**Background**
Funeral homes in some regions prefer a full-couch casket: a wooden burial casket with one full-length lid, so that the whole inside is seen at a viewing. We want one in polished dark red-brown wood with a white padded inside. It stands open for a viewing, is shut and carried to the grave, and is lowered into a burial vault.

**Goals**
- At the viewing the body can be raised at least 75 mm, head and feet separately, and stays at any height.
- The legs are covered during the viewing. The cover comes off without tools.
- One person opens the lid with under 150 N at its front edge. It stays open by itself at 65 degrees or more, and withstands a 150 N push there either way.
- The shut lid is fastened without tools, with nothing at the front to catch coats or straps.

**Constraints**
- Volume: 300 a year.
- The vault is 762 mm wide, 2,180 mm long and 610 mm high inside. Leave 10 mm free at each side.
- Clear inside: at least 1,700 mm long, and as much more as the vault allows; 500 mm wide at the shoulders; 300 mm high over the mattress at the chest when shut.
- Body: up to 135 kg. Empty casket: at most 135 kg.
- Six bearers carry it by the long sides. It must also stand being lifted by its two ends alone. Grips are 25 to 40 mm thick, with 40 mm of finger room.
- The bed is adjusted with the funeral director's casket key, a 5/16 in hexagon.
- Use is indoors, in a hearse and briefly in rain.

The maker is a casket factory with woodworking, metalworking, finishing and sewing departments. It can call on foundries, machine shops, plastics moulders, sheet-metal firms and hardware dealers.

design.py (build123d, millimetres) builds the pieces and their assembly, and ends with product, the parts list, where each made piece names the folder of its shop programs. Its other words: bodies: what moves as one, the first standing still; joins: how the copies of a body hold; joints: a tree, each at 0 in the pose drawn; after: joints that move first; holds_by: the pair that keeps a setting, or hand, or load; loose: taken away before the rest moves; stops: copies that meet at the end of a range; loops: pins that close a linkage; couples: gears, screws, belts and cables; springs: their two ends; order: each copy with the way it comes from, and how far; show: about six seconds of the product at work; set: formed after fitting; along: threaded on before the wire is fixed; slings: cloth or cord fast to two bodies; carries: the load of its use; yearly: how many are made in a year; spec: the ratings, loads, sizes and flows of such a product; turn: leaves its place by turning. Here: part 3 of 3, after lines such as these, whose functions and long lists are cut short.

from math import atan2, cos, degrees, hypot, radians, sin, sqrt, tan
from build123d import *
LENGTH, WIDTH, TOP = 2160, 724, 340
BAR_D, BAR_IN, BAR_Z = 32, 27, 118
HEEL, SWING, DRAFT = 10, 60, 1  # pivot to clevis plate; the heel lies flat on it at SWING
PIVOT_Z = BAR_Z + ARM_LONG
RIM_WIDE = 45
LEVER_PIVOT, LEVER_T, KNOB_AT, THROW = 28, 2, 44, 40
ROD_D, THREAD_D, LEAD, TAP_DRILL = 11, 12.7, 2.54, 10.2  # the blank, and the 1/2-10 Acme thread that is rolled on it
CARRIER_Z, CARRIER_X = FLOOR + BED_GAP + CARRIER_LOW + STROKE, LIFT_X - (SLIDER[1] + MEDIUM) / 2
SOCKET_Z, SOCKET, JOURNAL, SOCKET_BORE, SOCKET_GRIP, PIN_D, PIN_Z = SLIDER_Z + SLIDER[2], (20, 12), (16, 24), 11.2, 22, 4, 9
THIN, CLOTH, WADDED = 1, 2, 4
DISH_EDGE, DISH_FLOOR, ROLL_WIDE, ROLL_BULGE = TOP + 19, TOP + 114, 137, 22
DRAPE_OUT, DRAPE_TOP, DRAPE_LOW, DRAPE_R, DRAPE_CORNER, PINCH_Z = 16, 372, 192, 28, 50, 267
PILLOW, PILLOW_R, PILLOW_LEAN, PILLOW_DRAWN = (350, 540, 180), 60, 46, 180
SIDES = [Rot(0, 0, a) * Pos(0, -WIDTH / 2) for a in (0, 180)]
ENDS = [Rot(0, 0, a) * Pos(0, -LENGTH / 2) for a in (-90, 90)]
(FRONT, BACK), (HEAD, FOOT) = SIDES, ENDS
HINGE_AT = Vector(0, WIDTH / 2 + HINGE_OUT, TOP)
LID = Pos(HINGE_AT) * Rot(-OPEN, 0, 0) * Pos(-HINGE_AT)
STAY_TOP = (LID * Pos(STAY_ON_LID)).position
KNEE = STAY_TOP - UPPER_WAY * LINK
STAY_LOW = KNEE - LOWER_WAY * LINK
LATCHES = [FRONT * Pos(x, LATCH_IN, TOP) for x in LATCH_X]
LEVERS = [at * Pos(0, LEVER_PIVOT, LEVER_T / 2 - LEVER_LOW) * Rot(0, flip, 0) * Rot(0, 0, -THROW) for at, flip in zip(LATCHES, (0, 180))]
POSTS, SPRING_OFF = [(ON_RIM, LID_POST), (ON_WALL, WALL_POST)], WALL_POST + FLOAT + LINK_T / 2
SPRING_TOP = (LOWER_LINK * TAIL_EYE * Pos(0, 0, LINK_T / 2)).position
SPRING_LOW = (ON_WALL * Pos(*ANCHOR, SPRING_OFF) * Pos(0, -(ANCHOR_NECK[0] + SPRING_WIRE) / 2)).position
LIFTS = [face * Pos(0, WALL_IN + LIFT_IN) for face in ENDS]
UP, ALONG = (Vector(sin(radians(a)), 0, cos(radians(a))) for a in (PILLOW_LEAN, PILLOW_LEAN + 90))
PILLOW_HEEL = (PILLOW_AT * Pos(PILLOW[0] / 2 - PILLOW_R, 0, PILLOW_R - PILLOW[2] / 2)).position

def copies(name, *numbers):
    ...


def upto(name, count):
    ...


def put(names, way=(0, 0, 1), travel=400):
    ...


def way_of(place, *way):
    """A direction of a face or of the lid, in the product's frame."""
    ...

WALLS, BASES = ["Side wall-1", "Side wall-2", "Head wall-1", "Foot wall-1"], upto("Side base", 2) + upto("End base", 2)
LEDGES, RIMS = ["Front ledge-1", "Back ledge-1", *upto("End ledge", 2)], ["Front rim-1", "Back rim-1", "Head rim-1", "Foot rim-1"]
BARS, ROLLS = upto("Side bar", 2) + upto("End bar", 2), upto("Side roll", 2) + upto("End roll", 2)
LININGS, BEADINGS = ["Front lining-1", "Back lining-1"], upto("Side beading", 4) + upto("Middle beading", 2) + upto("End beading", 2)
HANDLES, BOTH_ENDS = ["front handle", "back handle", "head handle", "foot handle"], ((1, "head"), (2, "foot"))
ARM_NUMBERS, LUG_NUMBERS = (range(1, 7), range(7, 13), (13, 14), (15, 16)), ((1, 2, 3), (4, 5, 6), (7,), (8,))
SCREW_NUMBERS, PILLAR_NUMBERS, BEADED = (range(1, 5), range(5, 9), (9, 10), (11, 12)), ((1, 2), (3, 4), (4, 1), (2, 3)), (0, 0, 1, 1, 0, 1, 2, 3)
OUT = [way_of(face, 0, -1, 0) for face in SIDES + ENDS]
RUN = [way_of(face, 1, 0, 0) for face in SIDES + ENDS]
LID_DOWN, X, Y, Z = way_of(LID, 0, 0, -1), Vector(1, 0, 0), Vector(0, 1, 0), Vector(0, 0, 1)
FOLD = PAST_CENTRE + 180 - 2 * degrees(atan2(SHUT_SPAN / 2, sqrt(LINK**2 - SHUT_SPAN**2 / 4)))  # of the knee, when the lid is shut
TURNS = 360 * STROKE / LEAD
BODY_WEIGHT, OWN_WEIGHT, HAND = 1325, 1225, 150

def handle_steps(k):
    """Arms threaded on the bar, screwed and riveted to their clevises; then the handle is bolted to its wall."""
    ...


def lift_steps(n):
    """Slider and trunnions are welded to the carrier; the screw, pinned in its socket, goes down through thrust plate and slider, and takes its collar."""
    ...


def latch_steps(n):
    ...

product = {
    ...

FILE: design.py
    "joints": [
        {"name": "drape", "type": "slide", "on": "shell", "moves": "drape", "at": [0, 0, TOP], "axis": [0, -0.35, 1], "range": [0, 950], "loose": True},
        {"name": "lid", "type": "hinge", "on": "shell", "moves": "lid", "at": HINGE_AT, "axis": X},
        {"name": "stay", "type": "hinge", "on": "shell", "moves": "lower link", "at": STAY_LOW, "axis": X},
        {"name": "knee", "type": "hinge", "on": "lower link", "moves": "upper link", "at": KNEE, "axis": X, "range": [0, FOLD]},
        *[{"name": name, "type": "hinge", "on": "shell", "moves": name, "at": (face * Pos(0, BAR_IN, PIVOT_Z)).position, "axis": -run, "range": [0, SWING], "holds_by": "hand"}
          for name, face, run in zip(HANDLES, SIDES + ENDS, RUN)],
        *[joint for n, end in BOTH_ENDS for joint in (
            {"name": f"{end} latch", "type": "hinge", "on": "shell", "moves": f"{end} lever", "at": (LATCHES[n - 1] * Pos(0, LEVER_PIVOT)).position, "axis": way_of(LEVERS[n - 1], 0, 0, 1),
             "range": [0, THROW], "after": {"knee": FOLD}, "holds_by": [f"Wave washer-{n}", f"Lever-{n}"]},
            {"name": f"{end} crank", "type": "hinge", "on": "shell", "moves": f"{end} screw", "at": (LIFTS[n - 1] * Pos(0, 0, SOCKET_Z)).position, "axis": Z, "range": [0, TURNS]},
            {"name": f"{end} lift", "type": "slide", "on": "shell", "moves": f"{end} carrier", "at": (LIFTS[n - 1] * Pos(0, 0, CARRIER_Z)).position, "axis": -Z})],
        {"name": "bed", "type": "hinge", "on": "head carrier", "moves": "bed", "at": [-CARRIER_X, 0, CARRIER_Z], "axis": Y},
        # The pillow is drawn along the bed and laid flat
        {"name": "pillow", "type": "turn-slide", "on": "bed", "moves": "pillow", "at": PILLOW_HEEL, "axis": X, "about": -Y,
         "range": {"slide": [0, PILLOW_DRAWN], "turn": [0, PILLOW_LEAN]}, "after": {"pillow.slide": PILLOW_DRAWN}, "loose": True},
    ],
    "loops": [{"between": ["upper link", "lid"], "at": STAY_TOP, "axis": X},
              {"between": ["bed", "foot carrier"], "type": "slot", "at": [CARRIER_X, 0, CARRIER_Z], "axis": Y, "along": X}],
    "couples": [{"follows": f"{end} lift", "drive": f"{end} crank", "ratio": LEAD / 360, "between": [f"Slider-{n}", f"Lift screw-{n}"]} for n, end in BOTH_ENDS],

    "stops": [
        {"joint": "knee", "at": 0, "between": ["Stop pin-1", "Upper link-1"]}, {"joint": "knee", "at": FOLD, "between": ["Front rim-1", "Front ledge-1"]},
        *[{"joint": name, "at": at, "between": [f"Arm-{arms[0]}", f"Clevis-{arms[0]}"]} for name, arms in zip(HANDLES, ARM_NUMBERS) for at in (0, SWING)],
        *[stop for n, end in BOTH_ENDS for stop in (
            {"joint": f"{end} latch", "at": 0, "between": [f"Lever-{n}", "Front ledge-1"]}, {"joint": f"{end} latch", "at": THROW, "between": [f"Lever-{n}", f"Stud-{n}"]},
            {"joint": f"{end} crank", "at": 0, "between": [f"Slider-{n}", f"Socket-{n}"]}, {"joint": f"{end} crank", "at": TURNS, "between": [f"Slider-{n}", f"Stop collar-{n}"]})],
    ],
    "springs": [{"copy": "Stay spring-1", "from": ["shell", SPRING_LOW], "to": ["lower link", SPRING_TOP]}],
    "slings": [["Skirt-1", "shell", "lid"]],
    "order": [
        put(BASES[0]), put(BASES[2], OUT[2]), put(BASES[3], OUT[3]), put(BASES[1], OUT[1]), put(upto("Cross board", 2)), put("Bottom-1"), put(WALLS[:2]), put(WALLS[2:]),
        *[put(copies("Base screw", *SCREW_NUMBERS[k]), -OUT[k], 50) for k in range(4)],
        *[put(f"Pillar-{n}", (x, y, 0), 100) for n, (x, y) in enumerate(((-1, -1), (1, -1), (1, 1), (-1, 1)), 1)],
        put(LEDGES[:2]), put(LEDGES[2:]),
        *[put(copies("Pilaster", 2 * k + 1, 2 * k + 2) + copies("Lug", *LUG_NUMBERS[k]), OUT[k], 80) for k in range(4)],
        *[put(name, OUT[k], 40) for name, k in zip(BEADINGS, BEADED)],
        *[step for k in range(4) for step in handle_steps(k)],
        put(upto("Guide", 4)), put(upto("Guide screw", 4), X, 40), put(copies("Guide screw", 5, 6, 7, 8), -X, 40), put(LININGS),
        {"group": "wall post", "steps": [put("Wall plate-1"), put(["Wall post-1", "Anchor pin-1"], -X, 20)]}, put("@wall post", -X, 30), put(upto("Stay screw", 4), -X, 30),
        {"group": "bed", "steps": [
            *lift_steps(1), *lift_steps(2), put("Bed rail-1"), put("@lift 1", Y, 40), put("@lift 2", Y, 40), put("Bed rail-2", Y, 40),
            put("Deck-1", -Z, 40), put(upto("Deck screw", 10), -Z, 40), put("Mattress-1"), put(upto("Bolster", 2)), put("Mattress cover-1")]},
        put("@bed"), put(upto("Thrust screw", 4), Z, 40), put(upto("Top bracket", 2)), put(upto("Wall screw", 2), X, 25), put(copies("Wall screw", 3, 4), -X, 25),
        put(upto("Lift cloth", 2)), put("Cleat-1", Y, 50), put("Cleat-2", -Y, 50), put(upto("Nail", 3), Y, 50), put(copies("Nail", 4, 5, 6), -Y, 50),
        put("Coverlet wadding-1"), put("Coverlet-1"), put(upto("Hook tape", 6), Z, 20),

        *latch_steps(1), *latch_steps(2), put(upto("Latch screw", 4), Z, 30),
        *[put([f"Hinge leaf-{n}", f"Lid leaf-{n}"], Z, 30) for n in range(1, 5)], put(upto("Hinge screw", 16), Z, 27),
        {"group": "lid post", "steps": [put("Stay plate-1"), put("Lid post-1", -X, 20)]},
        {"group": "lid", "steps": [
            put(RIMS[1]), put(RIMS[2], -X), put(RIMS[3], X), put("Crown-1", -LID_DOWN), put("Pie-1", -LID_DOWN), put("Pie-2", -LID_DOWN), put(RIMS[0], LID_DOWN),
            put("@lid post", -X, 30), put(upto("Rim screw", 4), -X, 35),
            {"group": "dish", "steps": [put("Dish-1"), put(ROLLS[:2], -LID_DOWN), put(ROLLS[2:], -LID_DOWN), put("Dish board-1", -LID_DOWN), put("Tufted panel-1", LID_DOWN)]},
            {"put": ["@dish"], "turn": {"at": (LID * FOOT * Pos(0, RIM_WIDE, DISH_EDGE)).position, "axis": way_of(LID, 0, -1, 0), "angle": 4}, "path": [X * -60, LID_DOWN * 300]},
            put("@catch 1", LID_DOWN, 20), put("@catch 2", LID_DOWN, 20), put(upto("Catch screw", 4), LID_DOWN, 30)]},
        put("@lid", -LID_DOWN, 100), put(upto("Lid screw", 16), LID_DOWN, 26),  # the lid is leant right back for these screws
        put("Skirt-1", (0, -1, 1), 100),

        {"group": "stay", "steps": [
            put("Lower link-1"), put("Stop pin-1", X, 20), put("Knee washer-1", -X, 20), put("Upper link-1", -X, 20), put("Knee rivet-1", -X, 20),
            {"put": ["Sleeve-1"], "along": "Upper link-1"}]},
        {"put": ["@stay"], "path": [X * -120, (0, -300, 300)]}, *[put(f"Clip-{n}", way_of(at, -1, 0, 0), 20) for n, (at, _) in enumerate(POSTS, 1)],
        put("Stay spring-1", -X, 20),
        {"group": "foot panel", "steps": [put("Foot panel-1"), put("Foot pie-1", X), put(upto("Panel rail", 2), -Z)]}, put("@foot panel", Z, 60),
        {"group": "drape", "steps": [put("Front drape-1"), put("Front pad-1", -Z), put(upto("End drape", 2), Y), put(upto("End pad", 2), -Z), put(upto("Loop tape", 6), -Z)]}, put("@drape", (0, -0.35, 1)),
        {"group": "pillow", "steps": [put("Pillow back-1"), put("Pillow insert-1", UP), put("Pillow face-1", UP)]}, {"put": ["@pillow"], "path": [Z * 180, (0, -200, 200)]},
    ],
    "show": [
        {"move": {"pillow.slide": PILLOW_DRAWN}, "seconds": 0.4},
        {"move": {"pillow.turn": PILLOW_LEAN, "drape": 950}, "seconds": 0.8},
        {"move": {"head crank": TURNS, "foot crank": TURNS}, "seconds": 1.2, "steady": True},
        {"move": {"knee": FOLD}, "seconds": 2},
        {"move": {"head latch": THROW, "foot latch": THROW}, "seconds": 0.6},
        {"move": {name: SWING for name in HANDLES}, "seconds": 1.2},
    ],
    "carries": [{"on": ["Deck-1"], "newtons": BODY_WEIGHT}],
    "spec": {"size": [LENGTH + 2 * (DRAPE_OUT + THIN), None, None],
             "loads": [{"joint": name, "newtons": (BODY_WEIGHT + OWN_WEIGHT) / 2} for name in HANDLES]
                      + [{"on": "Front rim-1", "newtons": HAND, "way": way} for way in (LID_DOWN, -LID_DOWN)]},
}
